**Hand-over after the visit: bench spot welder for battery tabs**

The buyer is a specialist maker who sells through dealers to pack repairers and small battery shops. They expect 200 machines a year. Works cost should stay near 2,000 euros, for a list price near 5,000.

**The work**
- Nickel strip up to 0.15 mm, welded to cylindrical cells from above; nobody can get under a pack.
- Most cells are 65 or 70 mm tall, but some are 140 mm.
- Packs measure up to 280 x 380 mm and weigh up to 24 kg. Every cell must be reachable.
- One seated operator, one weld every 2 s, lifting 20 mm in between.
- Force is set separately for each electrode, from 6 to 39 N. No current may flow before that force is reached.
- The surface under the pack must not conduct, and must wipe clean.

**The place**
- Dry workshop, 10 to 40 °C, IP20. No compressed air.
- 220 V, 50 Hz, 1,200 W at most, from a 10 A GB 1002 socket.
- A bay 1,000 mm wide, 800 mm deep and 1,500 mm high, hanging leads included. Work surface between 680 and 850 mm.
- Two people carry it in: 80 kg at most.
- A push at the top of its frame of a fifth of its weight must not tip it.

**Safety and connections**
- Hands are close to the tips. One press on a stop must end the movement within 5 mm, and the head must not drop when power goes.
- All metal that can be touched is earthed.
- Customers plug in their own weld checker (GX20, 2-pole) and a line's start signal (GX16, 4-pole).

Dealers do the repairs, with ordinary hand tools.

# The design

**What the brief loads and reaches**

Two tips at 39 N push the head up with 78 N. The pack puts 240 N on the table. An edge cell needs 280 mm of free width to one side of the tips, and an end cell needs 380 mm behind them.

**Design decisions**

1. **The pack moves by hand under a fixed gantry.** A powered table would add two driven axes, with their motors, screws and drivers, to a works cost of 2,000 euros. So the pack slides on 6 mm toughened glass, 630 x 596 mm, on a rubber mat of the same size.
   - To keep the tips near the operator, a single arm from behind would need a 380 mm throat. In the same profile it bends 16 x (380/680)³ = 2.8 times as much as a beam on posts 680 mm apart.
   - The posts leave 640 mm clear, 320 mm to each side. Behind the tips lie 433 mm of glass. The pack is turned round for its second half and then overhangs the front by less than 30 mm.

2. **The transformer stands high, the supply low.** Each metre of 35 mm² lead adds 0.5 milliohm to a weld circuit of about 2, so the transformer goes on a shelf right behind the head. The supply can't join it: on the shelf, its estimated 9 kg would lie at least 230 mm further back and take 88 x 230 / 1,165 = 17 N off the tipping push, which has only 14 N to spare. It therefore sits in a cradle under the worktop.

3. **A stepper and ball screw feed the head.** With no air, a cylinder is out. A belt moving 40 mm a turn would let 21 N of unbalanced head turn the motor with 0.13 N m, against a detent of 0.04, and the head would drop. A 12 mm screw of 5 mm lead cuts that to 0.015 N m, so no brake is fitted.
   - A weld needs 78 x 5 / (2π x 0.9) = 69 N mm. The 57 mm motor gives an estimated 0.3 N m at 960 rpm, which is 80 mm/s. The drive is rated at 300 N and peaks at 600 N.
   - Two 698 bearings take the thrust in the bearing block.
   - Four ball bushes run on two 10 mm shafts, 44 mm apart in height, with the tips 80 mm ahead. Each carries 78 x 80 / (2 x 44) = 71 N in a weld. At the drive's peak that is about 548 N against a static rating of 549.

4. **Each electrode has its own sprung plunger.** With rigid tips, the one that touches first would take the whole feed force. Here each plunger gives way by up to 5 mm against a 1.4 N/mm spring inside a hollow M16 x 1 adjuster.
   - On its stop the spring is pressed by 25 mm. With 1.5 mm of travel to the firing point and 2.7 N of plunger weight, the tip presses with 1.4 x 26.5 + 2.7 = 39.8 N. After 25 turns it presses with 4.8 N.
   - A photo sensor for each plunger reports the firing point. The supply fires only when both report. If the controller misses the first one, the interlock board cuts the steps after 28 ms, or under 2.3 mm of the 3.5 mm left.

5. **The height is set by hand, the stroke is short.** Cell height changes with the job, not with the weld. A 70 mm feed plus 57 mm of stage adjustment takes the tips from 34 to 161 mm over the glass; one long feed would need 127 mm of travel on screw and shafts. With the upper stops 2 mm lower, the 20 mm lift over a 140 mm cell would be 1 mm short.
   - Two M6 bolts clamp the stage to an 80 x 40 hanger. At a friction of 0.15 on two faces, 600 N needs only 1,000 N in each bolt.
   - Two springs of 1.8 mm wire keep 330 N on the joint when the bolts are slack. Their 99 N of drag hold the 43 N stage, and at a friction of 0.1 the 66 N that are left still do. Wire of 1.6 mm would keep 200 N on the joint: at 0.1 that leaves 40 N, and the stage would sink toward the hands.

6. **Current goes round the mechanics.** Brass holders clamp 3 mm copper electrodes 4.2 mm apart. Laminate bushes, washers and a guide block insulate the holders from the rods and from each other. A bank of 6,600 µF at 330 V holds 359 J. Through 76 to 2 turns it gives 8.7 V and an estimated 3,750 A peak.

7. **The bench stays light and stands on long heels.** A 10 mm steel top of 800 x 600 mm would weigh 38 kg. MDF with laminate, 20 mm in all, on 30 x 30 x 1.5 mm steel tube does the job. The rear feet stand 40 mm behind their legs. That raises the tipping push at the beam to an estimated 150 N, against 136 N for a fifth of the weight.

8. **One button cuts both supplies.** Its two poles open the mains feed and the 24 V for driver and interlock. Cabinet panels, gantry, bench and core each have an earth point. Bearings can't be trusted to earth what they carry, and a lead without an earth core doesn't earth what hangs on it, so the head has a flexible earth lead, and earth cores run in the motor lead to the motor's case on the stage, and in the pedal, checker and line leads to pedal and plug shells.

**Making, at 200 a year**

The cost aim rules out moulds and dies of our own.

- Gantry: 6063 slotted profile, sawn and anodised, with bought corner brackets. No joint needs machining.
- Bench frame: sawn S235 tube, welded and powder coated.
- Worktop and shelf: routed MDF, laminate faces, PVC edges.
- Stage plates, carriage, head body: milled 6061. Seats that must line up within one piece are cut in one set-up.
- Cabinets: DC01 sheet, laser cut, folded, powder coated. Their corners need no welding.
- Rods (100Cr6, hardened and ground), adjusters (stainless 303), spring seats (brass), electrodes (copper): turned.
- Holders and collars: milled brass.
- Clamp bars, foot plates, bus bars, secondary turns: laser cut.
- Insulators: laminate, laser cut, turned or milled. Springs: coiled. Boards: FR4, etched and soldered.

**Bought parts**

Stepper, driver, controller, ball screw, shafts, bushes, bearings, photo sensors, core laminations, bobbins, capacitors, IGBT modules, power supplies, control enclosure, stop button, pedal, glass.

**Leads that move**

- The two welding leads leave the holders outward, hang free beside the stage, and are held by rubber-lined clips under the centre rail.
- Motor and sensor leads and the head's earth lead hang free, then rise through the shelf to a sealed gland in the control box's floor.
- The checker and line leads end in the plugs that the brief names, with the earth core under the plug's cable clamp.

**Assembly and service**

1. Weld and coat the bench; fit feet and worktop.
2. Slide the slot nuts in, then bolt up posts, rear beam, side rails and top beam.
3. Build the stage, slide it onto the hanger, hang the hanger, add the centre rail.
4. Fit head body, plungers, springs, adjusters, sensors and holders.
5. Lay the shelf; add control box, transformer and supply.
6. Lay mat and glass, connect the leads, level the tips, weld samples.

Two M4 screws release an electrode, one M5 the head cover. The supply comes out at the front.

**Check against the brief**

| Target | Verdict |
|---|---|
| 6 to 39 N per tip | To be tested: 4.8 to 39.8 N worked out, but a spring 3% too soft would miss 39 N, so its drawing must call for at least 36.3 N at 33.5 mm |
| Cells of 65 to 140 mm | Reach met: 34 to 161 mm, and a 140 mm cell with its 20 mm lift takes 160 |
| Every cell of a 280 x 380 mm pack | Met for 65 and 70 mm cells. **Missed for tall ones:** the hanger ends 103 mm over the glass, so packs over 100 mm go in only 120 mm. It must end 40 mm higher; where the stage's lower clamps then go, and whether the leads clear the pack, has to be worked out |
| 24 kg pack | Met: the glass is supported all over, and a 280 mm strip of worktop between the rails sees 240 x 530 / 4 / 18,700 = 1.7 MPa, against a bending strength of about 20 for MDF |
| Non-conducting, wipeable surface | Met: glass |
| 0.15 mm strip | To be tested |
| Weld every 2 s | Travel met: 2 x 20 / 80 = 0.5 s. Recharging to be tested |
| No current before the force | To be tested: the interlock passes the trigger only when both sensors report |
| 1,200 W | 359 J every 2 s is 180 W, plus 123 W of small supplies and the charger's losses; to be measured |
| Bay | Met: about 890 x 670 x 1,290 mm with leads |
| Work surface | Met: 757 mm |
| Seated operator | To be tested: knee room is 422 mm wide and 700 mm high, but its middle lies 125 mm to the right of the tips |
| 80 kg | Met by estimate: 65 to 69 kg |
| Push of a fifth of the weight | To be tested: estimate 150 N against 136 |
| Stop within 5 mm | Not shown: 80 mm/s x 10 ms = 0.8 mm lasts only until the drive is dead. How far motor and head then coast has to be worked out and tested; if the sum passes 5 mm, the motor needs a brake |
| No drop without power | To be tested: 0.015 N m against 0.04 |
| IP20 | Met at the cabinet vents: slots of 4 mm at most, against 12.5 allowed; the other openings are to be tried with the test finger |
| Earthing | **Missed for the insulated holders and electrodes**; elsewhere, with stage, head, pedal and plugs, continuity is to be tested. Holders and electrodes must stay floating, because an earthed one would short a pack that touches the frame; reinforced insulation between primary and secondary must protect the hands instead, and the buyer has to decide on that exception |
| No compressed air | Met: motor and hand only |
| Mains, checker and line connections | Met: GB 1002, GX20 2-pole and GX16 4-pole plugs |
| 10 to 40 °C | To be tested |
| Repairs with hand tools | Met for electrodes and force springs, and by spares for the ball bushes: these are bonded in, so dealers get parts with bushes fitted, the head body alone and the carriage together with the stage's bottom plate on which its bushes were lined up |
| Works cost | Not costed: parts and hours have to be priced against the 2,000 euros before release. Hand feed, stock profile, bought enclosure and tool-free sheet work serve it |

**Trade-offs I accept, and what stays open**
- Open: the guide bushes have no margin at the drive's peak force. The driver's current must be set lower, or the bushes further apart.
- Against weight and drag, raising the stage by hand takes up to 43 + 99 = 142 N.
- There is no encoder, so lost steps show only at the home sensor.
- The bank discharges, so current sags during a pulse.
- An adjuster turned past its 25 working turns comes out.
- Open: the free-hanging leads still need a flex test.

**To do next**

The shorter hanger that tall packs need isn't in the model that follows yet.
1. Try whether the stage stays up with slack bolts and oiled slots, and measure the earthing. Test the transformer's insulation, and put the floating electrodes to the buyer. Release waits for this.
2. Redraw the hanger for 140 mm cells. Release waits for this too.
3. Settle the guide bushes, work out the coasting, cost the machine and run the tests still open above. Release waits for these too.
4. Price the bush spares; this can follow release.

design.py (build123d, millimetres) builds the pieces and their assembly, and ends with product, the parts list, where each made piece names the folder of its shop programs. Its other words: bodies: what moves as one, the first standing still; joins: how the copies of a body hold; joints: a tree, each at 0 in the pose drawn; holds_by: the pair that keeps a setting, or hand, or load; stops: copies that meet at the end of a range; couples: gears, screws, belts and cables; springs: their two ends; cables: drawn only; order: each copy with the way it comes from, and how far; show: about six seconds of the product at work; comes_out: pulls right out; carries: the load of its use; yearly: how many are made in a year; spec: the ratings, loads, sizes and flows of such a product; drives: what moves each axis; tools: tool points with their payload; unit: two parts of one bought reducer or screw. Part 1 of 5:

FILE: design.py
"""Bench gantry spot welder for battery tabs: one stepper-fed head with two sprung electrodes over a glass plate."""

import math
from functools import cache

from build123d import *


SIDES = (-1, 1)
PITCH = {3: 0.5, 4: 0.7, 5: 0.8, 6: 1, 8: 1.25}  # ISO 261 coarse
CLEAR = {3: 3.4, 4: 4.5, 5: 5.5, 6: 6.6, 8: 9}  # ISO 273 medium
CAP_HEAD = {3: 5.5, 4: 7, 5: 8.5, 6: 10, 8: 13}  # ISO 4762
COUNTERBORE = {3: 6, 4: 8, 5: 10, 6: 11}
NUT = {3: (5.5, 2.4), 4: (7, 3.2), 5: (8, 4.7), 6: (10, 5.2), 8: (13, 6.8)}  # ISO 4032: across flats, height
STOP_NUT = {3: (5.2, 4), 6: (9.4, 7)}  # ISO 10511: collar, height
WASHER = {6: (6.4, 12, 1.6), 8: (8.4, 16, 1.6)}  # ISO 7089: bore, outside, thickness
LARGE_WASHER, CONTACT_WASHER = (6.4, 18, 1.6), (6.1, 14, 1.3)  # M6: ISO 7093, NF E 25-511
CONICAL_WASHER = {5: (5.3, 11, 1.2), 6: (6.4, 14, 1.5), 8: (8.4, 18, 2)}  # DIN 6796, drawn flat
TOOTHED_WASHER = (4.3, 8, 0.5)  # DIN 6798 M4, drawn flat
TAPPER = {2.9: (2.3, 3.2), 3.9: (3.1, 4.5), 4.8: (3.5, 5.5)}  # ISO 7049 tapping screws: pilot, clearance
GLAND = {12: (15, 22, 5.5), 16: (19, 25, 10.5), 20: (24, 28, 12)}  # across flats, height, bore
STANDOFF_D, CLINCH_D, TAG_T = 4.2, 6.4, 1
STUD_L, STUD_FLANGE_T = 10, 0.8  # ISO 13918 weld studs
BUSH_GAP, PIN_PRESS = 0.03, 0.02  # what a hole is larger than its bonded ball bush, and smaller than its pressed pin
LEAD_IN, DRILL_POINT, REAM_STOCK = 0.5, 140, 0.2

# Bench
BENCH_W, BENCH_D, WORK_Z = 800, 600, 750
BOARD_T, FACING_T, BAND_T = 18, 2, 2
SLAB_T = BOARD_T + FACING_T
TUBE, TUBE_WALL, TUBE_R, VENT_D = 30, 1.5, 2, 4
LEG_X, LEG_Y, LEG_Z = 351, 265, 26
FRAME_TOP = WORK_Z - SLAB_T
RAIL_Z, STRETCHER_Z = FRAME_TOP - TUBE / 2, 108
LONG_L, SIDE_L = 2 * LEG_X - TUBE, 2 * LEG_Y - TUBE
CRADLE_X, CRADLE_Z, BEARER_SPAN = -101, 340, 150
CRADLE_POST_L, CRADLE_RAIL_L = RAIL_Z - CRADLE_Z, CRADLE_X + LEG_X  # to the point of the mitre, which leaves no tube end open
TOP_SCREW_X, TOP_SCREW_L, DRIVER_HOLE = (-250, 0, 250), 16, 11
FOOT_PLATE_T, FOOT_D, FOOT_H, FOOT_STEM = 8, 32, 10, 40
REAR_FOOT_BACK = 40  # the rear feet stand behind their legs: the beam takes a push of 150 N before the front feet lift
GANTRY_LUG_L, GANTRY_LUG_T, GANTRY_LUG_HOLE = 32, 6, 10  # welded to the frame under each post's bracket
GLASS_W, GLASS_D, GLASS_T = 630, 596, 6
MAT_T = 1  # keeps the glass from walking with the pack
BENCH_EARTH_Z, GANTRY_EARTH_Z = 690, 955  # behind the right rear leg and post

# Gantry: 40 series profile, slot 8
PROFILE, PROFILE_R, PROFILE_WALL, CORE_D = 40, 3, 2, 6.8
SLOT_W, SLOT_LIP, SLOT_ROOM, SLOT_SHOULDER, SLOT_DEPTH, SLOT_FLOOR = 8.2, 3, 20.4, 7.8, 12.3, 11.4
POST_X, GANTRY_Y, REAR_Y = 340, 5, 265
POST_L, REAR_POST_L, BEAM_L, HANGER_L, END_CAP_T = 395, 233, 800, 285, 3
SPAN, SIDE_RAIL_L = 2 * POST_X - PROFILE, REAR_Y - GANTRY_Y - PROFILE
BEAM_Z, SHELF_Z = WORK_Z + POST_L, WORK_Z + REAR_POST_L  # their undersides
GANTRY_FRONT, GANTRY_BACK = GANTRY_Y - PROFILE / 2, GANTRY_Y + PROFILE / 2
BRACKET, BRACKET_W, BRACKET_T, BRACKET_RIB, BRACKET_HOLE = 40, 35, 5, 3, 27
BRACKET_TABS, BRACKET_TAB = (12, 37), (4, 8, 2.5)  # they stand in the slot and square the joint
T_NUT_L, T_NUT_T = 16, 6
STRIP_W, STRIP_T, STRIP_BARB = 9.4, 1, 0.4
SHELF_W, SHELF_D = 766, 275
SHELF_Y, SHELF_TOP = GANTRY_BACK + SHELF_D / 2, SHELF_Z + SLAB_T
SHELF_SCREWS = [(x * POST_X, y) for x in SIDES for y in (105, 185)]
FOOT_BOLTS = [(x * (POST_X + PROFILE / 2 + BRACKET_HOLE), y) for x in SIDES for y in (GANTRY_Y, REAR_Y)]

# Stage. Heights count from its underside, x and y from the feed screw.
STAGE_Z, STAGE_W, STAGE_H, PLATE_D, PLATE_T = 853, 78, 168, 60, 10
STAGE_Y = GANTRY_FRONT - PLATE_T - PLATE_D / 2
BLOCK_Z, BLOCK_T, MOTOR_PLATE_Z = 121, 22, STAGE_H - PLATE_T
PLATE_LEVELS = (PLATE_T / 2, BLOCK_Z + BLOCK_T / 2, STAGE_H - PLATE_T / 2)
PLATE_SCREW_X, PLATE_SINK, DOWEL_X, DOWEL_D, DOWEL_L = 32, 4.5, 10, 4, 16
DOWEL_DEPTH, DOWEL_SLOT = DOWEL_L - PLATE_T + 1.5, (DOWEL_D + 1, DOWEL_D + 0.02)  # the left dowel lies in a slot along the pair
CLAMP_Z, CLAMP_BAR_W, CLAMP_BAR_T, CLAMP_BAR_END, HEIGHT_RANGE = (38, 150), 17, 6, 8, (-5, 52)
CLAMP_SEAT, CLAMP_SINK = 13, 2.1  # for the washers of the two hexagon bolts
# Two springs on shoulder screws press the plate on the hanger with 330 N: even at a friction of 0.1, 66 N of drag carry the stage's 43 N.
GUIDE_D, GUIDE_L, GUIDE_THREAD, GUIDE_HEAD, GUIDE_HOLE = 8, 20, 8, (13, 5.5), 8.5
DRAG_SPRING_D, DRAG_SPRING_WIRE, DRAG_SPRING_COILS, DRAG_SPRING_FREE, DRAG_SEAT, DRAG_SINK = 12, 1.8, 3, 18, 12.5, 6  # 33 N/mm
SLOT_PINS, SLOT_PIN_D, SLOT_PIN_L, SLOT_PIN_OUT = [(-PROFILE / 2, z) for z in (54, 118)], 8, 12, 2.5  # keep the stage upright
SHAFT_D, SHAFT_X, SHAFT_L, STROKE = 10, 26.5, 165, 35
# Ball bushes LM10UU, 44 apart, with the tips 80 ahead: 71 N on each in a weld, and 548 at the drive's peak against a static rating of 549.
GUIDE_BUSH_D, GUIDE_BUSH_L, BUSH_LIP, BUSH_LIP_BORE, BUFFER_D, BUFFER_T = 19, 29, 1, 17, 21, 2
MOTOR_W, MOTOR_L, MOTOR_FLANGE, MOTOR_HOLES, MOTOR_PILOT, MOTOR_SHAFT, MOTOR_SHAFT_L = 56.4, 56, 5, 47.14, 38.1, 6.35, 20.6  # NEMA 23
COUPLING_D, COUPLING_L, COUPLING_Z = 19, 25, 139
COUPLING_HUB, COUPLING_RELIEF = 7.5, 8  # between its hubs it touches neither shaft
NOSE_W, NOSE_Y, NOSE_R, PLATE_CORNER = 29, (-13, 12), 4.5, 8  # the bearing block's nose lies between the carriage's towers
SCREW_D, SCREW_LEAD, JOURNAL_D, SCREW_END_D, SCREW_TOP = 12, 5, 8, 6, 146.4
THRUST_D, THRUST_W, THRUST_Z, TAIL_D, TAIL_W, TAIL_FLOAT = 19, 6, 122.5, 16, 5, 0.5  # bearings 698 and 688
THRUST_BORE, TAIL_BORE = THRUST_D - 3, TAIL_D - 2
THRUST_SHIM, THRUST_PINCH = 0.2, 0.4  # the cap clamps the outer rings on a shim, and the lock nut draws the inner ones free of play
GUIDE_BUSH_SEAT, MOTOR_SEAT = GUIDE_BUSH_D + BUSH_GAP, MOTOR_PILOT + 0.1
CAP_Z = THRUST_Z + 2 * THRUST_W + THRUST_SHIM
NOSE_T = CAP_Z - THRUST_PINCH - BLOCK_Z
CAP, CAP_T, CAP_BORE, LOCK_NUT_H = (28, 23), 2.5, 16.5, 4
BALL_NUT_D, BALL_NUT_L, BALL_FLANGE_D, BALL_FLANGE_W, BALL_FLANGE_T, BALL_PCD = 24, 31, 40, 30, 10, 32  # SFS1205
BALL_SINK, BALL_THREAD = 14, 8
CARRIAGE_Z, CARRIAGE_H, CARRIAGE_BACK = PLATE_T + BUFFER_T + STROKE, 37, 25.5
FACE_Y, FACE_H = -36, 50
TOWER_W, TOWER_BACK, TOWER_GAP, NUT_ROOM_R = 75, 11, 31, 10
TOWER_H = MOTOR_PLATE_Z - BUFFER_T - STROKE - CARRIAGE_Z
GUIDE_BUSH_Z = (0, TOWER_H - BUSH_LIP - GUIDE_BUSH_L)
RETURN_AT, RETURN_HOLE, RETURN_D, RETURN_WIRE, RETURN_COILS, RETURN_FREE = (20.5, 19), 11, 10.4, 0.75, 45, 49  # 0.08 N/mm
RETURN_TENSION = 0.8  # N, wound in; over the whole stroke the hooks bear 110 to 810 MPa
ANCHOR_D, ANCHOR_L, ANCHOR_Z = 3, 28, (51, 139)
HEAD_EARTH_AT = (19, 22)  # on the carriage's right flank
ANCHOR_SEAT, DOWEL_SEAT = ANCHOR_D - PIN_PRESS, DOWEL_D - PIN_PRESS
SENSOR_W, SENSOR_T, SENSOR_HOLES, SENSOR_BACK, SENSOR_REACH, SENSOR_SLOT = 13.4, 6, 8, 3.5, 12.5, 6
HOME_X, HOME_Y, HOME_Z, HOME_BLOCK_W, HOME_BLOCK_H, HOME_SCREW_Z, HOME_SINK = -46.5, 35, 58, 15, 18, 44, 5
FLAG_T, FLAG_Y, FLAG_Z, FLAG_SCREWS, FLAG_SPACER = 1, (10, 27), (31, 100), [(15, 53), (15, 67)], 7
MOTOR_SCREWS = [(x * MOTOR_HOLES / 2, y * MOTOR_HOLES / 2) for x in SIDES for y in SIDES]
CAP_SCREWS = [(x * 10.5, y * 8) for x in SIDES for y in SIDES]
BALL_SCREWS = [(x * BALL_PCD / 2 * math.sin(math.radians(45)), y * BALL_PCD / 2 * math.cos(math.radians(45))) for x in SIDES for y in SIDES]

# Head. Heights count from the underside of its body, y from the plungers.
HEAD_Z, HEAD_W, HEAD_D, HEAD_H, HEAD_CHAMFER = 55, 65, 30, 85, 1.2
PLUNGER_X, PLUNGER_TRAVEL, ROD_D = 22, 5, 8
BUSH_D, BUSH_L, BUSH_RING, BUSH_RING_Z, RING_ROOM = 15, 17, (17, 1), 4, 18  # LM8SUU; the lower one stops on the ring in its groove
BUSH_SEAT, LAND_D, LAND_T = BUSH_D + BUSH_GAP, 12, 2  # the upper one stops under a land, and the adjuster on it
COLLAR_X, COLLAR_Y, COLLAR_H, COLLAR_BORE = (4, 27.5), (-13, 7.9), 9, ROD_D + 0.02
WINDOW_W, WINDOW_BACK, WINDOW_TOP, POCKET_R = 61, 8, BUSH_L + COLLAR_H + PLUNGER_TRAVEL, 3
UPPER_BUSH_Z = WINDOW_TOP + 1
PIN_X, PIN_Y, PIN_D, PIN_L, PIN_PLAY = 7.2, -9, 3, 24, 0.06
PIN_SEAT = PIN_D - PIN_PRESS
SENSOR_ROOM_W, SENSOR_ROOM_Z, LEAD_HOLE_Z, LEAD_HOLE_D = 29, (39, 80), 75, 7
LEAD_BUSH, LEAD_BUSH_Y = (5.2, 7.2, 8), 1  # grips both sensor leads
CLIP_BORE, CLIP_W, CLIP_T, CLIP_REACH, CLIP_AT = 5.2, 8, 0.8, 9, (-23.5, 65)  # on the right tower: keeps both leads off its shaft
SENSOR_BEAM, FIRE_TRAVEL = 2, 1.5  # the beam's depth in the sensor's slot, and the plunger's travel until its pin cuts it
SENSOR_Z = BUSH_L + PIN_L + FIRE_TRAVEL - SENSOR_BEAM + SENSOR_REACH
HEAD_SCREWS, HEAD_GRIP = [(x * 7, z) for x in SIDES for z in (8, 62)], 8
COVER_W, COVER_Z, COVER_D, COVER_T, COVER_R, COVER_SCREW_Z = 69, (-3, 87), 22, 1.5, 2, 35
ROD_Z, ROD_STUD, ROD_SPIGOT_D, ROD_SPIGOT_L, ROD_FLAT = (-27, 50), 18, 5.03, 5, 0.5  # its two shoulders
ROD_RELIEF, ROD_CHAMFER, STUD_HOLE = 2.5, 0.3, 6.2
SEAT_D, SEAT_T, SEAT_SPIGOT_D, SEAT_H, SEAT_BORE = 11.4, 2, 8, 7, 5
KNOB_D, KNOB_H, NECK_D, NECK_H, ADJUSTER_M, ADJUSTER_PITCH, ADJUSTER_THREAD = 22, 24, 14.5, 10, 16, 1, 44
ADJUSTER_BORE, ADJUSTER_DEPTH, DRAG_Z, DRAG_L = 12, 36, 80, 6
ADJUSTER_STOP, ADJUSTER_NOSE = UPPER_BUSH_Z + BUSH_L + LAND_T, 2
ADJUSTER_TRAVEL = HEAD_H - ADJUSTER_STOP
ADJUSTER_SET = {"Left": 16, "Right": 5}  # how far each stands above its stop
SPRING_D, SPRING_WIRE, SPRING_COILS, SPRING_FREE = 11, 1.2, 16, 60  # 1.4 N/mm; it presses over the 25 turns that the drag screw holds
SPRING_Z = ROD_Z[1] + SEAT_T
SPRING_FITTED = {side: ADJUSTER_STOP + up + ADJUSTER_DEPTH - SPRING_Z for side, up in ADJUSTER_SET.items()}
INSULATOR_D, INSULATOR_H, SLEEVE_D, INSULATING_WASHER_T = 16, 7.5, 12, 2
CUP_D, CUP_FLANGE, CUP_FLOOR = 10, 1.5, 2  # its flange spreads the nut's 3 kN, at 3.5 N m, over the insulator: 44 MPa
GUIDE_Y, GUIDE_H, GUIDE_PLAY, GUIDE_DOWELS, GUIDE_GRIP = (-14.5, 12), 25, 0.06, (-10, 8), 8  # the holder guide ends above the washers' travel
GUIDE_SCREW_Y, GUIDE_DOWEL_L, POLE_LEAF_T = -1, 12, 0.3
SLEEVE_SHORT = 0.3  # so that the nut clamps the holder, not the sleeve
HOLDER_Z, ARM_H, ARM_X, ARM_BACK, ARM_CHAMFER, HOLDER_FRONT, LEAF_T = -31, 16, (13, 39), 9, 4, -29, 12
LEAF_X, LEAF_SHOULDER, LEAF_ARC = 0.3, 8, [(9, -15), (18, 1), (ARM_X[0], ARM_H)]
JAW_T, SLIT_W, SLIT_X, JAW_SCREWS = 3.5, 0.8, 13, [(6.5, 4), (6.5, -9.5)]
ELECTRODE_D, ELECTRODE_L, ELECTRODE_X, TIP_D, TIP_L, TIP_Z = 3, 75, 2.1, 1.4, 5, -77
JAW_FRONT, ELECTRODE_Y = HOLDER_FRONT - SLIT_W - JAW_T, HOLDER_FRONT - SLIT_W / 2
TERMINAL_Y, TERMINAL_Z, LUG_T, LUG_NECK, LUG_BARREL, LUG_BARREL_L = -16, 10, 2, 12, 11, 16  # lug for 35 mm2
LUG_ANGLE, LEAD_X = 30, 62  # the head's lugs throw the leads wide of the plates, the home flag and its sensor
WELD_CLIP_BORE, WELD_CLIP_W, WELD_CLIP_T, WELD_CLIP_REACH = 10, 15, 1.2, 18  # DIN 3016
WELD_CLIP_Y, WELD_CLIP_TURN = 135, 15  # under the centre rail: they hold the leads off the pack and the hanger
LEAD_CROSS_Y, LEAD_RISE_X = (192, 203), -95  # behind their clips the leads run side by side, and then rise to the shelf

# Both cabinets: a base, a cover and two ends. x across, y from the first end, z from the floor's underside.
SHEET, SKIN, BEND_R, FLANGE, LIP, SEAM_Y, LIP_SCREW = 1.5, 1, 1.5, 20, 18, 11, 10
FLOOR_SCREW_X, PAD_D = 45, 20

# Supply cabinet
SUPPLY = (202, 342, 300)  # width, length, height
SUPPLY_X, SUPPLY_Y, SUPPLY_PAD_H, SUPPLY_PAD_Y, SUPPLY_ROWS = -228, -276, 6, (45, 317), (67, 249)
BEZEL_W, BEZEL_T, BEZEL_R, BEZEL_WINDOW, BEZEL_CHAMFER = 204, 10, 3, (179, 266), 1
BEZEL_SCREWS = [(x * 70, z) for x in SIDES for z in (11, 289)]
OVERLAY_T, MASK, MASK_R, MASK_T, MASK_Z = 0.5, (178, 108), 8, 1, 217
SCREEN, SCREEN_Z, SCREEN_STANDOFF = (126, 98), 215, 8
SCREEN_POSTS = [(x * 75, z * 49.5) for x in SIDES for z in SIDES]  # 5.7 inch module
LAMPS, LAMP_D = [(-44 + 36.5 * k, 126.5) for k in range(4)], 3
KEY, KEY_PLAY, KEY_Z, KEY_ROW, ARROW_X, ARROW_SPREAD = (20, 15), 0.5, 90, 17.5, -49.5, 23
KEYS = ([(ARROW_X, KEY_Z + z * KEY_ROW) for z in SIDES] + [(ARROW_X + x * ARROW_SPREAD, KEY_Z) for x in SIDES]
        + [(13 + 30 * k, KEY_Z + z * KEY_ROW) for z in SIDES for k in range(3)])
WELD_KEY, RESET_KEY, KEY_LAMP_AT, KEY_LAMP_D = KEYS[-3], KEYS[-1], (-7.5, 5), 2
ROCKER_AT, ROCKER_HOLE = (65.5, 27), (19.2, 12.9)
PCB_T, PCB_HOLE, PCB_EDGE, PCB_STANDOFF = 1.6, 3.2, 5, 10
KEY_PCB, KEY_PCB_Z, KEY_STANDOFF = (176, 88), 96, 12
CHARGER_PCB, CHARGER_AT = (160, 100), (235, 175)
PROCESSOR_PCB, PROCESSOR_AT = (100, 80), (90, 185)
KEY_PLUG = (-12, -30)
CHARGER_PLUGS = {"mains": (68, -28), "bank": (-68, -28), "bleed": (-45, 42), "control": (68, 28)}
PROCESSOR_PLUGS = {"power": (25, -32), "fan": (5, -33), "left leg": (-14, -33), "right leg": (-31, -33), "charger": (-43, 15), "coil": (-43, -15),
                   "trigger": (-20, 33), "screen": (43, 15), "keys": (43, -12)}
BANK_X, BANK_Y, CAN_D, CAN_H, CAN_POLES, POLE_H, CAN_EAR = -52, (105, 185, 265), 64, 130, 28.5, 5, 28  # 2200 uF 450 V
BAR_W, BAR_T, BAR_END = 15, 2, 10
FUSE_D, FUSE_L, FUSE_HOLES, BLADE_W, BLADE_T = 18, 46, 62, 12, 1  # BS 88 fuse with bolted blades
SINK_AT, SINK_W, SINK_H, SINK_L, SINK_BASE, SINK_FOOT, SINK_FOOT_T, FIN_T, FIN_PITCH = (45, 250), 70, 34, 120, 8, 10, 3, 2.5, 11.25
SINK_SCREWS = [(x * (SINK_W + SINK_FOOT) / 2, y * 45) for x in SIDES for y in SIDES]
IGBT, IGBT_X, IGBT_HOLES, IGBT_EAR, IGBT_POLES, GATE_DRIVER = (34, 94, 30), 17.5, 80, 6, 23, (19, 8)
IGBT_SCREWS = [(x * IGBT_X, y * IGBT_HOLES / 2) for x in SIDES for y in SIDES]
IGBT_TERMINALS = [(0, k * IGBT_POLES) for k in (-1, 0, 1)]  # plus, minus, output
SNUBBER, SNUBBER_REACH = (24.5, 42.5, 27.5), 8
BLEED_AT, BLEED_HOLES, BLEED_H, CUT_OUT = (45, 145), [(s * 10.7, s * 19.85) for s in SIDES], 16, (15, 8)
AUX_AT, AUX, AUX_HOLES = (45, 75), (51, 62.5, 28), [(0, s * 19.5) for s in SIDES]
FAN_AT, FAN_W, FAN_T, FAN_HOLES, GRILLE_D, GRILLE_SLOT, GRILLE_PITCH = (45, 52), 80, 25, 71.5, 74, 4, 8  # 80 mm fan
FAN_SCREWS = [(x * FAN_HOLES / 2, z * FAN_HOLES / 2) for x in SIDES for z in SIDES]
INLET_AT, INLET_HOLE, INLET_SCREWS = (-50, 250), (28, 32), 36  # IEC 60320 C14
SOCKETS, SOCKET_D, OUTPUT_GLAND_AT, OUTPUT_BLOCK_AT = {"Trigger": (0, 205), "Sense": (25, 205)}, 12, (-50, 205), (-35, 155)
POWER_BLOCK, POWER_POLES, POWER_HOLES, POWER_FOOT = (78, 41, 36), 26, 68, 8  # covered barrier terminals
SUPPLY_EARTH_AT, INTAKE_AT, INTAKE_ROWS = (10, 250), (70, 60), 12
SUPPLY_STUDS = (5, 150), (-15, 290), (0, 40)  # earth studs on floor, top and front

# Transformer case
CASE = (180, 268, 250)
CASE_X, CASE_Y, CASE_PAD_H, CASE_PAD_AT, CASE_ROWS = -83, 144, 9, (72, 23), (32, 221)
VENT, VENT_PITCH, VENT_COLUMN, VENT_AT, VENT_ROWS = (19, 2), 10, 22, (75, 39), 18
CASE_EARTH_AT, CASE_GLANDS = (-70, 238), {"primary": ((-45, 29), 16), "checker": ((-45, 170), 12), "sense": ((-68, 150), 12)}
LIMB, STACK, CORE_Y, CORE_Z = 50, 80, 182, 9.5  # EI 150 laminations
CORE_W, CORE_H, YOKE, COIL_ROOM = 3 * LIMB, 2.5 * LIMB, LIMB / 2, 1.5 * LIMB
CORE_BOLTS = [(x * (CORE_W - YOKE) / 2, z) for x in SIDES for z in (YOKE / 2, CORE_H - YOKE / 2)]
CORE_FRAME_T, CORE_FOOT, CORE_FOOT_SCREW = 2, 24, (40, 14)
BOBBIN_PLAY, BOBBIN_WALL, BOBBIN_RIM, BOBBIN_H, WINDING_BUILD = 0.3, 2, 22, 30.5, 13.5
TURN_T, TURN_W, LINK_T, LINK_D, LINK_Y, TAB_W, TAB_AT = 5, 21, 3, 22, -77, 24, (30, -80)
COIL_STACK = 2 * BOBBIN_H + 2 * TURN_T + LINK_T  # 1 less than the window
WELD_HOLES, WELD_HOLE_D, GROMMET_H, GROMMET_BORE = [(x * TAB_AT[0], 38) for x in SIDES], 18, 2, 10
COIL_D, COIL_H, COIL_EARS = 36, 12, 23
STRIP_AT, TERMINAL_STRIP, TERMINAL_HOLES, INPUT_BLOCK_AT = (-42, 205), (70, 22, 16), 60, (35, 180)
CASE_STUDS = (-62, 85), (-40, 70), (-70, 75)  # earth studs on floor, top and left end

# Control box. Places count from the middle of its underside.
BOX, BOX_AT, BOX_LID, BOX_WALL, BOX_R = (320, 240, 110), (225, 152), 20, 3, 8
BOX_BASE_H = BOX[2] - BOX_LID
LID_SCREWS = [(x * (BOX[0] / 2 - 9), y * (BOX[1] / 2 - 9)) for x in SIDES for y in SIDES]
KEYPAD_AT, KEYPAD_W, KEYPAD_HOLE, KEYPAD_RIM, KEYPAD_DEPTH = (54, 43), 72, 68, 4, 40  # DIN 43700, 72 x 72
KEYPAD_SCREEN, KEYPAD_SCREEN_Z, KEYPAD_KEY, KEYPAD_PITCH = (44, 22), 14.5, (9.5, 7), 12.4
KEYPAD_KEYS = [(k * KEYPAD_PITCH, -22) for k in range(-2, 3)] + [(k * KEYPAD_PITCH, -10) for k in (-2, 0, 2)]
STOP_AT, STOP_D = (-90, 47), 22  # IEC 60947-5-1, 22 mm
PEDAL, PEDAL_AT, PEDAL_PIVOT = (64, 100, 30), (16, -42), (38, 11)
EARTH_PIN, LIVE_PIN, PIN_ROOT, PLUG_H = (10.3, 21), (7.9, 18), 8, 20  # GB 1002, 10 A: each pin's distance from the centre, and its length
BOX_SCREWS, BOX_LEAD_HOLE, BOX_LEAD_D = [(-140, y) for y in (-30, 60)], (-128, -88), 32
PANEL, PANEL_Y, PANEL_Z = (280, 160), 15, 11
PANEL_SCREWS = [(x * (PANEL[0] / 2 - 12), y * (PANEL[1] / 2 - 8)) for x in SIDES for y in SIDES]
PSU, PSU_AT, PSU_HOLES = (129, 97, 30), (-56, -20), [(s * 39, 0) for s in SIDES]
DRIVER, DRIVER_AT, DRIVER_HOLES = (118, 75.5, 34), (74, -26), [(s * 56, 0) for s in SIDES]
INTERLOCK_PCB, INTERLOCK_AT, MAINS_STRIP_AT, PANEL_EARTH_AT = (110, 60), (67, 46), (-75, 55), (-20, 55)
INTERLOCK_PLUGS = {"home": (-38, -24), "left": (-23, -24), "right": (-7, -24), "keypad": (20, -24), "power": (-49, 0), "earth": (-49, 12),
                   "line": (-36, 24), "pedal": (-20, 24), "trigger": (8, 24), "driver": (34, 24)}
BOX_GLANDS, GLAND_Z = {"mains": (-122, 16), "line": (-95, 12), "pedal": (-14, 12), "trigger": (25, 12), "supply": (65, 16), "earth": (105, 12)}, 52

X, Y, Z = Vector(1, 0, 0), Vector(0, 1, 0), Vector(0, 0, 1)
CUT = Mode.SUBTRACT
ABOVE, BELOW = (Align.CENTER, Align.CENTER, Align.MIN), (Align.CENTER, Align.CENTER, Align.MAX)


# ---------------------------------------------------------------- features

def facing(way, points):
    """Places whose z points along way, out of the work."""
    return [Plane(point, z_dir=way).location for point in points]


def level(z, points, way=Z):
    return facing(way, [(x, y, z) for x, y in points])


def upright(y, points, way=-Y):
    return facing(way, [(x, y, z) for x, z in points])


def flank(x, points, way=X):
    return facing(way, [(x, y, z) for y, z in points])


def about(centre, points):
    return [(centre[0] + u, centre[1] + v) for u, v in points]


def pair(half, other=0):
    return [(side * half, other) for side in SIDES]


def span(width):
    return -width / 2, width / 2


def pcb_holes(size, columns=2):
    reach = size[0] / 2 - PCB_EDGE
    return [(-reach + 2 * reach * k / (columns - 1), y * (size[1] / 2 - PCB_EDGE)) for k in range(columns) for y in SIDES]


def block(xs, ys, zs, mode=Mode.ADD):
    with Locations(Pos(*(sum(ends) / 2 for ends in (xs, ys, zs)))):
        Box(*(abs(b - a) for a, b in (xs, ys, zs)), mode=mode)


def rounds(places, d, height):
    with Locations(*places):
        Cylinder(d / 2, height, align=ABOVE)


def disc(d, low, high, mode=Mode.ADD):
    with Locations((0, 0, low)):
        Cylinder(d / 2, high - low, align=ABOVE, mode=mode)


def drilled(places, d, depth):
    with Locations(*places):
        Cylinder(d / 2, depth, align=BELOW, mode=CUT)


def blind(places, d, depth):
    """A drilled hole that ends in the drill's point."""
    drilled(places, d, depth)
    with Locations(*(place * Pos(0, 0, -depth) for place in places)):
        Cone(0, d / 2, d / 2 / math.tan(math.radians(DRILL_POINT / 2)), align=BELOW, mode=CUT)


def lead_in(places, d):
    with Locations(*places):
        Cone(d / 2, d / 2 + LEAD_IN, LEAD_IN, align=BELOW, mode=CUT)


def bored(places, d, depth):
    drilled(places, d, depth)
    lead_in(places, d)


def tapped(places, size, depth):
    blind(places, size - PITCH[size], depth + 3 * PITCH[size])
    drilled(places, size, depth)


def reamed(places, d, depth):
    blind(places, round(d - REAM_STOCK, 1), depth + 1)
    bored(places, d, depth)


def counterbored(places, size, sink, depth):
    drilled(places, CLEAR[size], depth)
    drilled(places, COUNTERBORE[size], sink)


def polygon(points, plane=Plane.XY):
    with BuildSketch(plane) as sketch:
        with BuildLine():
            Polyline(*points, close=True)
        make_face()
    return sketch.sketch


def turned(outline, mode=Mode.ADD):
    """Revolves an outline of (radius, z)."""
    revolve(polygon(outline, Plane.XZ), Axis.Z, mode=mode)


def pads(size, radius, centres=((0, 0),), plane=Plane.XY):
    with BuildSketch(plane) as sketch:
        with Locations(*centres):
            RectangleRounded(*size, radius) if radius else Rectangle(*size)
    return sketch.sketch


def slots(size, centres, plane):
    with BuildSketch(plane) as sketch:
        with Locations(*centres):
            SlotOverall(*size)
    return sketch.sketch


def hexagon(flats, z=0):
    with BuildSketch(Plane.XY.offset(z)) as sketch:
        RegularPolygon(flats / 2, 6, major_radius=False)
    return sketch.sketch


def fold(start, end, out, up, height, t, r=BEND_R):
    """A bend and its flange along the web's edge from start to end on the outer face; height counts from that face."""
    start, end, bend = Vector(start), Vector(end), r + t
    plane = Plane(start, x_dir=out, z_dir=out.cross(up))
    extrude(fold_section(plane, height, t, r, bend), (end - start).length, dir=(end - start).normalized())


def fold_section(plane, height, t, r, bend):
    with BuildSketch(plane) as section:
        with BuildLine():
            RadiusArc((0, 0), (bend, bend), -bend)
            Polyline((bend, bend), (bend, height), (r, height), (r, bend))
            RadiusArc((r, bend), (0, t), r)
            Line((0, t), (0, 0))
        make_face()
    return section.sketch


def front(y=0):
    """The plane at y as seen from the front: extrusions go toward the viewer."""
    return Plane.XZ.offset(-y)


# ---------------------------------------------------------------- standard parts

def shank(d, length, point=None):
    tip, end = (point, 0.1 * d) if point else (min(0.12 * d, 0.6), d / 2 - min(0.12 * d, 0.6))
    return [(0, -length), (end, -length), (d / 2, tip - length), (d / 2, 0)]


@cache
def cap_screw(d, length):
    r = CAP_HEAD[d] / 2
    with BuildPart() as screw:
        turned([*shank(d, length), (r, 0), (r, 0.9 * d), (0.9 * r, d), (0, d)])
        extrude(hexagon(0.8 * d, d), -0.55 * d, mode=CUT)
    return screw.part


@cache
def button_screw(d, length):
    r, h = {5: 9.5, 6: 10.5}[d] / 2, 0.55 * d
    with BuildPart() as screw:
        turned([*shank(d, length), (r, 0), (r, 0.15 * h), (0.9 * r, 0.4 * h), (0.4 * r, h), (0, h)])
        extrude(hexagon(0.6 * d, h), -0.7 * h, mode=CUT)
    return screw.part


@cache
def pan_screw(d, length):
    """ISO 7045, or a tapping screw with its point."""
    r, h = ({3: 2.8, 4: 4}[d], 0.78 * d) if d in PITCH else (0.95 * d, 0.83 * d)
    with BuildPart() as screw:
        turned([*shank(d, length, None if d in PITCH else 0.8 * d), (r, 0), (r, 0.45 * h), (0.6 * r, h), (0, h)])
        block(span(r), span(0.2 * r), (0.4 * h, h), CUT)
        block(span(0.2 * r), span(r), (0.4 * h, h), CUT)
    return screw.part


@cache
def hex_bolt(d, length):
    with BuildPart() as bolt:
        turned([*shank(d, length), (0, 0)])
        extrude(hexagon(NUT[d][0]), 0.66 * d)
    return bolt.part


@cache
def set_screw(d, length):
    with BuildPart() as screw:
        turned([*shank(d, length), (0, 0)])
        extrude(hexagon(d / 2), -d / 2, mode=CUT)
    return screw.part


@cache
def nut(d, flats=None, height=None):
    with BuildPart() as part:
        extrude(hexagon(flats or NUT[d][0]), height or NUT[d][1])
        Hole(d / 2)
    return part.part


@cache
def stop_nut(d):
    """With a nylon insert."""
    collar, height = STOP_NUT[d]
    with BuildPart() as part:
        extrude(hexagon(NUT[d][0]), NUT[d][1])
        disc(collar, 0, height)
        Hole(d / 2)
    return part.part


@cache
def weld_stud(d):
    with BuildPart() as stud:
        disc(d + 1.5, 0, STUD_FLANGE_T)
        disc(d, 0, STUD_L)
    return stud.part


@cache
def ring(bore, outside, height):
    with BuildPart() as part:
        disc(outside, 0, height)
        Hole(bore / 2)
    return part.part


@cache
def clinch_nut():
    with BuildPart() as part:
        disc(8.7, 0, 2)
        disc(CLINCH_D, -0.9, 0)
        Hole(5 / 2)
    return part.part


@cache
def dowel(d, length):
    with BuildPart() as pin:
        disc(d, 0, length)
        chamfer(pin.edges().filter_by(GeomType.CIRCLE), d / 10)
    return pin.part


@cache
def gland(d):
    flats, height, bore = GLAND[d]
    with BuildPart() as part:
        turned([(0, -8), (d / 2, -8), (d / 2, 5.5), (0.55 * flats, 5.5), (0.55 * flats, height - 5), (d / 2, height), (0, height)])
        extrude(hexagon(flats), 3.5)
        Hole(bore / 2)
    return part.part


@cache
def rubber_foot(height):
    with BuildPart() as foot:
        Cone(0.42 * PAD_D, PAD_D / 2, height, align=BELOW)
    return foot.part


# ---------------------------------------------------------------- bench

def tube_section():
    with BuildSketch() as section:
        RectangleRounded(TUBE, TUBE, TUBE_R)
        RectangleRounded(TUBE - 2 * TUBE_WALL, TUBE - 2 * TUBE_WALL, TUBE_R - TUBE_WALL, mode=CUT)
    return section.sketch


def bench_tube(length, vented=False):
    with BuildPart() as tube:
        extrude(tube_section(), length)
        if vented:  # welded shut at both ends
            drilled(upright(-TUBE / 2, [(0, length / 2)]), VENT_D, TUBE_WALL)
    return tube.part


@cache
def make_leg():
    return bench_tube(FRAME_TOP - LEG_Z)


@cache
def make_long_rail():
    with BuildPart() as rail:
        extrude(tube_section(), LONG_L)
        places = upright(-TUBE / 2, [(0, LONG_L / 2 + x) for x in TOP_SCREW_X])
        drilled(places, TAPPER[4.8][1], TUBE)
        drilled(places, DRIVER_HOLE, TUBE_WALL)  # the screw passes, and bears on the upper wall
    return rail.part


@cache
def make_side_tube():
    return bench_tube(SIDE_L, vented=True)


@cache
def make_cross_stretcher():
    return bench_tube(LONG_L, vented=True)


@cache
def make_cradle_post():
    with BuildPart() as post:
        add(bench_tube(CRADLE_POST_L))
        split(bisect_by=Plane((0, 0, TUBE / 2), z_dir=X + Z))
    return post.part


@cache
def make_cradle_rail():
    with BuildPart() as rail:
        add(bench_tube(CRADLE_RAIL_L, vented=True))
        split(bisect_by=Plane((0, 0, CRADLE_RAIL_L - TUBE / 2), z_dir=-Y - Z))
    return rail.part


@cache
def make_foot_plate():
    with BuildPart() as plate:
        extrude(pads((TUBE, TUBE), TUBE_R), FOOT_PLATE_T)
        Hole(8 / 2)  # M8
    return plate.part


@cache
def make_rear_foot_plate():
    with BuildPart() as plate:
        extrude(pads((TUBE, TUBE + REAR_FOOT_BACK), TUBE_R, [(0, -REAR_FOOT_BACK / 2)]), FOOT_PLATE_T)
        Hole(8 / 2)  # M8
    return plate.part


@cache
def make_gantry_lug():
    """Its origin lies under the foot bolt; the worktop is clamped between it and the post's bracket."""
    root = LEG_X + TUBE / 2 - FOOT_BOLTS[-1][0]
    with BuildPart() as plate:
        extrude(pads((GANTRY_LUG_L, TUBE), TUBE_R, [(root + GANTRY_LUG_L / 2, 0)]), GANTRY_LUG_T)
        Hole(GANTRY_LUG_HOLE / 2)
    return plate.part


@cache
def make_levelling_foot():
    with BuildPart() as foot:
        turned([(0, 0), (FOOT_D / 2, 0), (FOOT_D / 2, FOOT_H / 2), (7, FOOT_H), (4, FOOT_H), (4, FOOT_H + FOOT_STEM), (0, FOOT_H + FOOT_STEM)])
    return foot.part


@cache
def make_worktop():
    with BuildPart() as board:
        extrude(pads((BENCH_W - 2 * BAND_T, BENCH_D - 2 * BAND_T), 0), BOARD_T)
        drilled(level(BOARD_T, FOOT_BOLTS), CLEAR[8], BOARD_T)
        blind(level(0, [(x, y * LEG_Y) for x in TOP_SCREW_X for y in SIDES], -Z), TAPPER[4.8][0], TOP_SCREW_L - TUBE_WALL)
    return board.part


@cache
def make_worktop_facing():
    with BuildPart() as sheet:
        extrude(pads((BENCH_W - 2 * BAND_T, BENCH_D - 2 * BAND_T), 0), FACING_T)
        drilled(level(FACING_T, FOOT_BOLTS), CLEAR[8], FACING_T)
    return sheet.part


def edge_band(length):
    with BuildPart() as band:
        extrude(pads((BAND_T, SLAB_T), 0), length)
    return band.part


@cache
def make_worktop_long_band():
    return edge_band(BENCH_W)


@cache
def make_worktop_end_band():
    return edge_band(BENCH_D - 2 * BAND_T)


@cache
def make_glass():
    with BuildPart() as glass:
        extrude(pads((GLASS_W, GLASS_D), 2), GLASS_T)
    return glass.part


@cache
def make_glass_mat():
    with BuildPart() as mat:
        extrude(pads((GLASS_W, GLASS_D), 2), MAT_T)
    return mat.part


# ---------------------------------------------------------------- gantry

def both_halves(points):
    return [*points, *((-x, y) for x, y in reversed(points))]


def profile_section(cells):
    half = PROFILE / 2
    centres = [(k - (cells - 1) / 2) * PROFILE for k in range(cells)]
    slot = both_halves([(SLOT_W / 2, 1), (SLOT_W / 2, -SLOT_LIP), (SLOT_ROOM / 2, -SLOT_LIP), (SLOT_ROOM / 2, -SLOT_SHOULDER),
                        (SLOT_FLOOR / 2, -SLOT_DEPTH)])
    mouths = [Location((x, s * half), 90 - 90 * s) for x in centres for s in SIDES] + [Location((s * cells * half, 0), -90 * s) for s in SIDES]
    void = half - 2 * PROFILE_WALL - SLOT_ROOM / 2
    inset = PROFILE_WALL + void / 2
    with BuildSketch() as section:
        RectangleRounded(cells * PROFILE, PROFILE, PROFILE_R)
        with Locations(*mouths):
            Polygon(*reversed(slot), align=None, mode=CUT)
        with Locations(*((x, 0) for x in centres)):
            Circle(CORE_D / 2, mode=CUT)
        with GridLocations(cells * PROFILE - 2 * inset, PROFILE - 2 * inset, 2, 2):
            RectangleRounded(void, void, 1, mode=CUT)
        if cells == 2:
            upper = [(SLOT_DEPTH, SLOT_FLOOR / 2), (SLOT_SHOULDER, SLOT_ROOM / 2), (SLOT_SHOULDER, half - PROFILE_WALL)]
            Polygon(*both_halves([*((x, -y) for x, y in reversed(upper)), *upper]), align=None, mode=CUT)
    return section.sketch


def profile(length, cells=1):
    with BuildPart() as bar:
        extrude(profile_section(cells), length)
    return bar.part


@cache
def make_front_post():
    return profile(POST_L)


@cache
def make_rear_post():
    return profile(REAR_POST_L)


@cache
def make_top_beam():
    return profile(BEAM_L)


@cache
def make_rear_beam():
    return profile(SPAN)


@cache
def make_side_rail():
    return profile(SIDE_RAIL_L)


@cache
def make_hanger():
    return profile(HANGER_L, 2)


@cache
def make_centre_rail():
    return profile(SIDE_RAIL_L, 2)


def slot_strip(length):
    """Snaps into a slot: its barbs catch behind the lips."""
    leg, catch = SLOT_W / 2 - 0.1, -SLOT_LIP - 0.05
    half = [(leg - STRIP_T, 0), (leg - STRIP_T, catch - 1.5), (leg - 0.2, catch - 1.5), (SLOT_W / 2 + STRIP_BARB, catch), (leg, catch), (leg, 0),
            (STRIP_W / 2, 0), (STRIP_W / 2, STRIP_T)]
    with BuildPart() as strip:
        extrude(polygon(both_halves(half)), length, dir=Z)
    return strip.part


@cache
def make_post_strip():
    return slot_strip(POST_L)


@cache
def make_beam_strip():
    return slot_strip(BEAM_L)


@cache
def make_rail_strip():
    return slot_strip(SIDE_RAIL_L - BRACKET - 1)


@cache
def make_end_cap():
    with BuildPart() as cap:
        extrude(pads((PROFILE, PROFILE), PROFILE_R), END_CAP_T)
        chamfer(cap.edges().group_by(Axis.Z)[-1], 1)
        turned([(0, 0), (CORE_D / 2 + 0.04, 0), (CORE_D / 2 + 0.04, -9), (CORE_D / 2 - 1, -10), (0, -10)])
    return cap.part


@cache
def make_bracket(foot=False):
    """Die-cast corner bracket 4040; its legs lie along x and z. A foot bracket has the tabs of its x leg broken off."""
    along, across, high = BRACKET_TAB
    with BuildPart() as bracket:
        leg = [(BRACKET, 0), (BRACKET, BRACKET_T), (BRACKET - BRACKET_T, BRACKET_T)]
        extrude(polygon([(0, 0), *leg, *((z, x) for x, z in reversed(leg))], Plane.XZ), BRACKET_W / 2, both=True)
        block((BRACKET_T, BRACKET), span(BRACKET_W - 2 * BRACKET_RIB), (BRACKET_T, BRACKET), CUT)
        extrude(pads((across, along), 0, [(0, z) for z in BRACKET_TABS], Plane.YZ), -high)
        if not foot:
            extrude(pads((along, across), 0, [(x, 0) for x in BRACKET_TABS]), -high)
        drilled(level(BRACKET_T, [(BRACKET_HOLE, 0)]) + flank(BRACKET_T, [(0, BRACKET_HOLE)]), CLEAR[8], BRACKET_T)
    return bracket.part


@cache
def t_nut(d):
    """Slot 8 nut; its origin lies on the profile's face, the slot along x."""
    # the sprung ball that keeps it in its place in the slot is left out
    half, under = SLOT_ROOM / 2 - 0.3, -SLOT_LIP - T_NUT_T
    with BuildPart() as part:
        extrude(polygon(both_halves([(half, -SLOT_LIP), (half, under + 1.6), (half - 1.6, under)]), Plane.YZ), T_NUT_L / 2, both=True)
        Hole(d / 2)
    return part.part


def shelf_holes(thickness):
    drilled(level(thickness, about((0, -SHELF_Y), SHELF_SCREWS)), CLEAR[6], thickness)
    drilled(level(thickness, about((BOX_AT[0], BOX_AT[1] - SHELF_Y), [BOX_LEAD_HOLE])), BOX_LEAD_D, thickness)
    ways = [(CASE_X - y + WELD_HOLE_D / 2, CASE_Y - SHELF_Y + x) for x, y in WELD_HOLES]
    extrude(slots((2 * WELD_HOLE_D + 2, WELD_HOLE_D), ways, Plane.XY), thickness, mode=CUT)


@cache
def make_shelf():
    with BuildPart() as board:
        extrude(pads((SHELF_W - 2 * BAND_T, SHELF_D - 2 * BAND_T), 0), BOARD_T)
        shelf_holes(BOARD_T)
        blind(level(BOARD_T, about((BOX_AT[0], BOX_AT[1] - SHELF_Y), BOX_SCREWS)), TAPPER[3.9][0], 15)
    return board.part


@cache
def make_shelf_facing():
    with BuildPart() as sheet:
        extrude(pads((SHELF_W - 2 * BAND_T, SHELF_D - 2 * BAND_T), 0), FACING_T)
        shelf_holes(FACING_T)
        drilled(level(FACING_T, about((BOX_AT[0], BOX_AT[1] - SHELF_Y), BOX_SCREWS)), TAPPER[3.9][1], FACING_T)
    return sheet.part


@cache
def make_shelf_long_band():
    return edge_band(SHELF_W)


@cache
def make_shelf_end_band():
    return edge_band(SHELF_D - 2 * BAND_T)


# ---------------------------------------------------------------- stage

@cache
def make_back_plate():
    """Its origin lies at the foot of its front face."""
    with BuildPart() as plate:
        block(span(STAGE_W), (0, PLATE_T), (0, STAGE_H))
        counterbored(upright(PLATE_T, [at for z in PLATE_LEVELS for at in pair(PLATE_SCREW_X, z)], Y), 4, PLATE_SINK, PLATE_T)
        bored(upright(PLATE_T, [at for z in PLATE_LEVELS for at in pair(DOWEL_X, z)], Y), DOWEL_SEAT, PLATE_T)
        for z, hole, seat, sink in zip(CLAMP_Z, (CLEAR[6], GUIDE_HOLE), (CLAMP_SEAT, DRAG_SEAT), (CLAMP_SINK, DRAG_SINK)):
            drilled(upright(0, pair(PROFILE / 2, z)), hole, PLATE_T)
            drilled(upright(0, pair(PROFILE / 2, z)), seat, sink)
        bored(upright(PLATE_T, SLOT_PINS, Y), SLOT_PIN_D - PIN_PRESS, PLATE_T)
        tapped(flank(-STAGE_W / 2, [(HOME_Y - PLATE_D / 2, HOME_SCREW_Z)], -X), 3, 7)
    return plate.part


@cache
def make_clamp_bar():
    """Slides in a slot of the hanger between two stop nuts; its lower bolt draws it against the slot's lips."""
    with BuildPart() as bar:
        extrude(pads((CLAMP_Z[1] - CLAMP_Z[0] + 2 * CLAMP_BAR_END, CLAMP_BAR_W), 2, [(sum(CLAMP_Z) / 2, 0)]), CLAMP_BAR_T)
        drilled(level(CLAMP_BAR_T, [(z, 0) for z in CLAMP_Z]), 6, CLAMP_BAR_T)  # M6
    return bar.part


@cache
def make_guide_screw():
    """Shoulder screw 8 x 20 with an M6 thread."""
    with BuildPart() as screw:
        turned([*((r, z - GUIDE_L) for r, z in shank(6, GUIDE_THREAD)), (GUIDE_D / 2, -GUIDE_L), (GUIDE_D / 2, 0), (0, 0)])
        disc(GUIDE_HEAD[0], 0, GUIDE_HEAD[1])
        extrude(hexagon(4, GUIDE_HEAD[1]), -3.3, mode=CUT)
    return screw.part


def cross_plate(thickness, front_y=-PLATE_D / 2):
    """The blank of a plate that stands out from the back plate on two screws; a dowel in a hole places it, and one in a slot levels it."""
    block(span(STAGE_W), (front_y, PLATE_D / 2), (0, thickness))
    tapped(upright(PLATE_D / 2, pair(PLATE_SCREW_X, thickness / 2), Y), 4, 12)
    slot_at, hole_at = pair(DOWEL_X, thickness / 2)
    reamed(upright(PLATE_D / 2, [hole_at], Y), DOWEL_D, DOWEL_DEPTH)
    extrude(slots(DOWEL_SLOT, [slot_at], front(PLATE_D / 2)), DOWEL_DEPTH, mode=CUT)
    extrude(slots([side + 2 * LEAD_IN for side in DOWEL_SLOT], [slot_at], front(PLATE_D / 2)), LEAD_IN, taper=45, mode=CUT)

def shaft_seats(thickness):
    drilled(level(thickness, pair(SHAFT_X)), SHAFT_D, thickness)
    for side in SIDES:  # M4 set screws
        drilled(flank(side * STAGE_W / 2, [(0, thickness / 2)], side * X), 4, STAGE_W / 2 - SHAFT_X)


@cache
def make_bottom_plate():
    with BuildPart() as plate:
        cross_plate(PLATE_T)
        chamfer(plate.edges().filter_by(Axis.Z).group_by(Axis.Y)[0], PLATE_CORNER)  # the welding leads pass here
        shaft_seats(PLATE_T)
        lead_in(level(PLATE_T, pair(SHAFT_X)), SHAFT_D)
        bored(level(PLATE_T, [(0, 0)]), TAIL_D, TAIL_W + TAIL_FLOAT)
        Hole(TAIL_BORE / 2)
    return plate.part


@cache
def make_bearing_block():
    with BuildPart() as body:
        cross_plate(BLOCK_T, NOSE_Y[1])
        block(span(NOSE_W), NOSE_Y, (0, BLOCK_T))
        fillet([e for e in body.edges().filter_by(Axis.Z) if abs(e.center().Y - NOSE_Y[1]) < 0.1 and abs(e.center().X) < NOSE_W], NOSE_R)
        block(span(STAGE_W), NOSE_Y, (NOSE_T, BLOCK_T), CUT)
        bored(level(NOSE_T, [(0, 0)]), THRUST_D, NOSE_T - THRUST_Z + BLOCK_Z)
        Hole(THRUST_BORE / 2)
        tapped(level(NOSE_T, CAP_SCREWS), 3, 7)
        drilled(level(BLOCK_T, [RETURN_AT]), RETURN_HOLE, BLOCK_T)
        reamed(flank(STAGE_W / 2, [(RETURN_AT[1], ANCHOR_Z[1] - BLOCK_Z)]), ANCHOR_SEAT, ANCHOR_L + 0.5)
    return body.part


@cache
def make_bearing_cap():
    with BuildPart() as cap:
        extrude(pads(CAP, 2), CAP_T)
        Hole(CAP_BORE / 2)
        drilled(level(CAP_T, CAP_SCREWS), CLEAR[3], CAP_T)
    return cap.part


@cache
def make_motor_plate():
    with BuildPart() as plate:
        cross_plate(PLATE_T)
        shaft_seats(PLATE_T)
        lead_in(level(0, pair(SHAFT_X), -Z), SHAFT_D)
        bored(level(PLATE_T, [(0, 0)]), MOTOR_SEAT, PLATE_T)
        drilled(level(PLATE_T, MOTOR_SCREWS), 4, PLATE_T)  # M4
    return plate.part


@cache
def make_carriage():
    """Two towers rise past the bearing block; in each, two bushes with a spacer between them are bonded in under a lip."""
    nut_front = -(BALL_FLANGE_D + 1) / 2
    with BuildPart() as body:
        block(span(STAGE_W), (FACE_Y, CARRIAGE_BACK), (0, CARRIAGE_H))
        block(span(STAGE_W), (FACE_Y, TOWER_BACK), (0, FACE_H))
        block(span(TOWER_W), (FACE_Y, TOWER_BACK), (0, TOWER_H))
        extrude(pads((TOWER_GAP, PLATE_D), NUT_ROOM_R, [(0, nut_front + PLATE_D / 2)], Plane.XY.offset(CARRIAGE_H)), TOWER_H, mode=CUT)
        extrude(pads((TOWER_GAP, -2 * nut_front), NUT_ROOM_R, plane=Plane.XY.offset(CARRIAGE_H)), -BALL_SINK, mode=CUT)
        bevel = [(TOWER_GAP / 2 - 1, TOWER_BACK - NOSE_R - 1), (TOWER_GAP / 2 + NOSE_R, TOWER_BACK)]  # clears the root of the nose
        extrude(polygon(both_halves(bevel), Plane.XY.offset(CARRIAGE_H)), TOWER_H, dir=Z, mode=CUT)
        bored(level(0, pair(SHAFT_X), -Z), GUIDE_BUSH_SEAT, TOWER_H - BUSH_LIP)
        drilled(level(TOWER_H, pair(SHAFT_X)), BUSH_LIP_BORE, BUSH_LIP)
        drilled(level(CARRIAGE_H - BALL_SINK, [(0, 0)]), BALL_NUT_D, CARRIAGE_H)
        drilled(level(0, BALL_SCREWS, -Z), 4, CARRIAGE_H - BALL_SINK)  # M4, tapped from below
        drilled(level(0, BALL_SCREWS, -Z), CLEAR[4], CARRIAGE_H - BALL_SINK - BALL_THREAD)
        drilled(level(CARRIAGE_H, [RETURN_AT]), RETURN_HOLE, CARRIAGE_H)
        reamed(flank(STAGE_W / 2, [(RETURN_AT[1], ANCHOR_Z[0] - CARRIAGE_Z)]), ANCHOR_SEAT, ANCHOR_L + 0.5)
        tapped(upright(FACE_Y, about((0, HEAD_Z - CARRIAGE_Z), HEAD_SCREWS)), 4, 10)
        tapped(flank(-STAGE_W / 2, about((0, -CARRIAGE_Z), FLAG_SCREWS), -X), 3, 9)
        tapped(flank(TOWER_W / 2, [CLIP_AT]), 3, 8)
        tapped(flank(STAGE_W / 2, [HEAD_EARTH_AT]), 4, 7)
    return body.part


@cache
def make_buffer():
    with BuildPart() as buffer:
        disc(BUFFER_D, 0, BUFFER_T)
        Hole((SHAFT_D + 0.4) / 2)
    return buffer.part


def coil_spring(outside, wire, length):
    with BuildPart() as spring:
        disc(outside, 0, length)
        Hole(outside / 2 - wire)
    return spring.part


@cache
def make_drag_spring():
    return coil_spring(DRAG_SPRING_D, DRAG_SPRING_WIRE, GUIDE_L - SLOT_LIP - PLATE_T + DRAG_SINK)


@cache
def make_return_spring():
    return coil_spring(RETURN_D, RETURN_WIRE, ANCHOR_Z[1] - ANCHOR_Z[0] - ANCHOR_D)


@cache
def make_sensor_block():
    """Its origin lies under the home sensor; a lip on the back plate's face keeps it square."""
    side, face = -STAGE_W / 2 - HOME_X, PLATE_D / 2 - HOME_Y
    with BuildPart() as body:
        block((side - HOME_BLOCK_W, side), (face - 2.5, face + PLATE_T - 0.5), (-HOME_BLOCK_H, 0))
        block((side, side + 3), (face - 2.5, face), (-HOME_BLOCK_H, 0))
        tapped(level(0, pair(SENSOR_HOLES / 2)), 3, 7)
        counterbored(flank(side - HOME_BLOCK_W, [(0, HOME_SCREW_Z - HOME_Z)], -X), 3, HOME_SINK, HOME_BLOCK_W)
    return body.part


@cache
def make_home_flag():
    """It covers the beam over the whole stroke but for the top 5 mm."""
    with BuildPart() as flag:
        extrude(pads((FLAG_Y[1] - FLAG_Y[0], FLAG_Z[1] - FLAG_Z[0]), 1.5, [(sum(FLAG_Y) / 2, sum(FLAG_Z) / 2)]), FLAG_T)
        drilled(level(FLAG_T, FLAG_SCREWS), CLEAR[3], FLAG_T)
    return flag.part


@cache
def make_motor_stator():
    with BuildPart() as motor:
        extrude(pads((MOTOR_W, MOTOR_W), 4), MOTOR_L)
        chamfer(motor.edges().group_by(Axis.Z)[-1], 1)
        extrude(pads((18, 18), 5, [(x * 1.17, y * 1.17) for x, y in MOTOR_SCREWS], Plane.XY.offset(MOTOR_FLANGE)), MOTOR_L, mode=CUT)
        disc(MOTOR_PILOT, -1.6, 0)
        drilled(level(MOTOR_FLANGE, MOTOR_SCREWS), 5, MOTOR_FLANGE)
        disc(34.4, 8, MOTOR_L - 8, CUT)
        disc(MOTOR_SHAFT + 0.1, -1.6, MOTOR_L - 3, CUT)
    return motor.part


@cache
def make_motor_rotor():
    with BuildPart() as rotor:
        disc(MOTOR_SHAFT, -MOTOR_SHAFT_L, MOTOR_L - 3.1)
        disc(34, 8.1, MOTOR_L - 8.1)
        block((MOTOR_SHAFT / 2 - 0.5, MOTOR_SHAFT), span(MOTOR_SHAFT), (-MOTOR_SHAFT_L, -5), CUT)
    return rotor.part


@cache
def make_coupling():
    with BuildPart() as coupling:
        disc(COUPLING_D, 0, COUPLING_L)
        chamfer(coupling.edges().filter_by(GeomType.CIRCLE), 0.5)
        Hole(SCREW_END_D / 2)
        disc(COUPLING_RELIEF, COUPLING_HUB, COUPLING_L - COUPLING_HUB, CUT)
        disc(MOTOR_SHAFT, COUPLING_HUB, COUPLING_L, CUT)
        for k in range(4):  # the flexing slits
            z = COUPLING_HUB + k * (COUPLING_L - 2 * COUPLING_HUB - 0.5) / 3
            block((-COUPLING_D * (k % 2 == 0), COUPLING_D * (k % 2)), span(COUPLING_D), (z, z + 0.5), CUT)
        block(span(0.8), (0, COUPLING_D), (0, COUPLING_HUB), CUT)
        block(span(0.8), (0, COUPLING_D), (COUPLING_L - COUPLING_HUB, COUPLING_L), CUT)
    return coupling.part


@cache
def make_ball_screw():
    """Ball screw 1205 with machined ends; heights as on the stage."""
    tail, thread_top = PLATE_T - TAIL_W - 1, CAP_Z + LOCK_NUT_H + 0.1
    with BuildPart() as screw:
        turned([(0, tail), (JOURNAL_D / 2 - LEAD_IN, tail), (JOURNAL_D / 2, tail + LEAD_IN), (JOURNAL_D / 2, PLATE_T), (5, PLATE_T), (5, PLATE_T + 2),
                (SCREW_D / 2, PLATE_T + 3), (SCREW_D / 2, THRUST_Z - 4), (5.5, THRUST_Z - 3), (5.5, THRUST_Z), (JOURNAL_D / 2, THRUST_Z),
                (JOURNAL_D / 2, thread_top),
                (SCREW_END_D / 2, thread_top), (SCREW_END_D / 2, SCREW_TOP - LEAD_IN), (SCREW_END_D / 2 - LEAD_IN, SCREW_TOP), (0, SCREW_TOP)])
    return screw.part
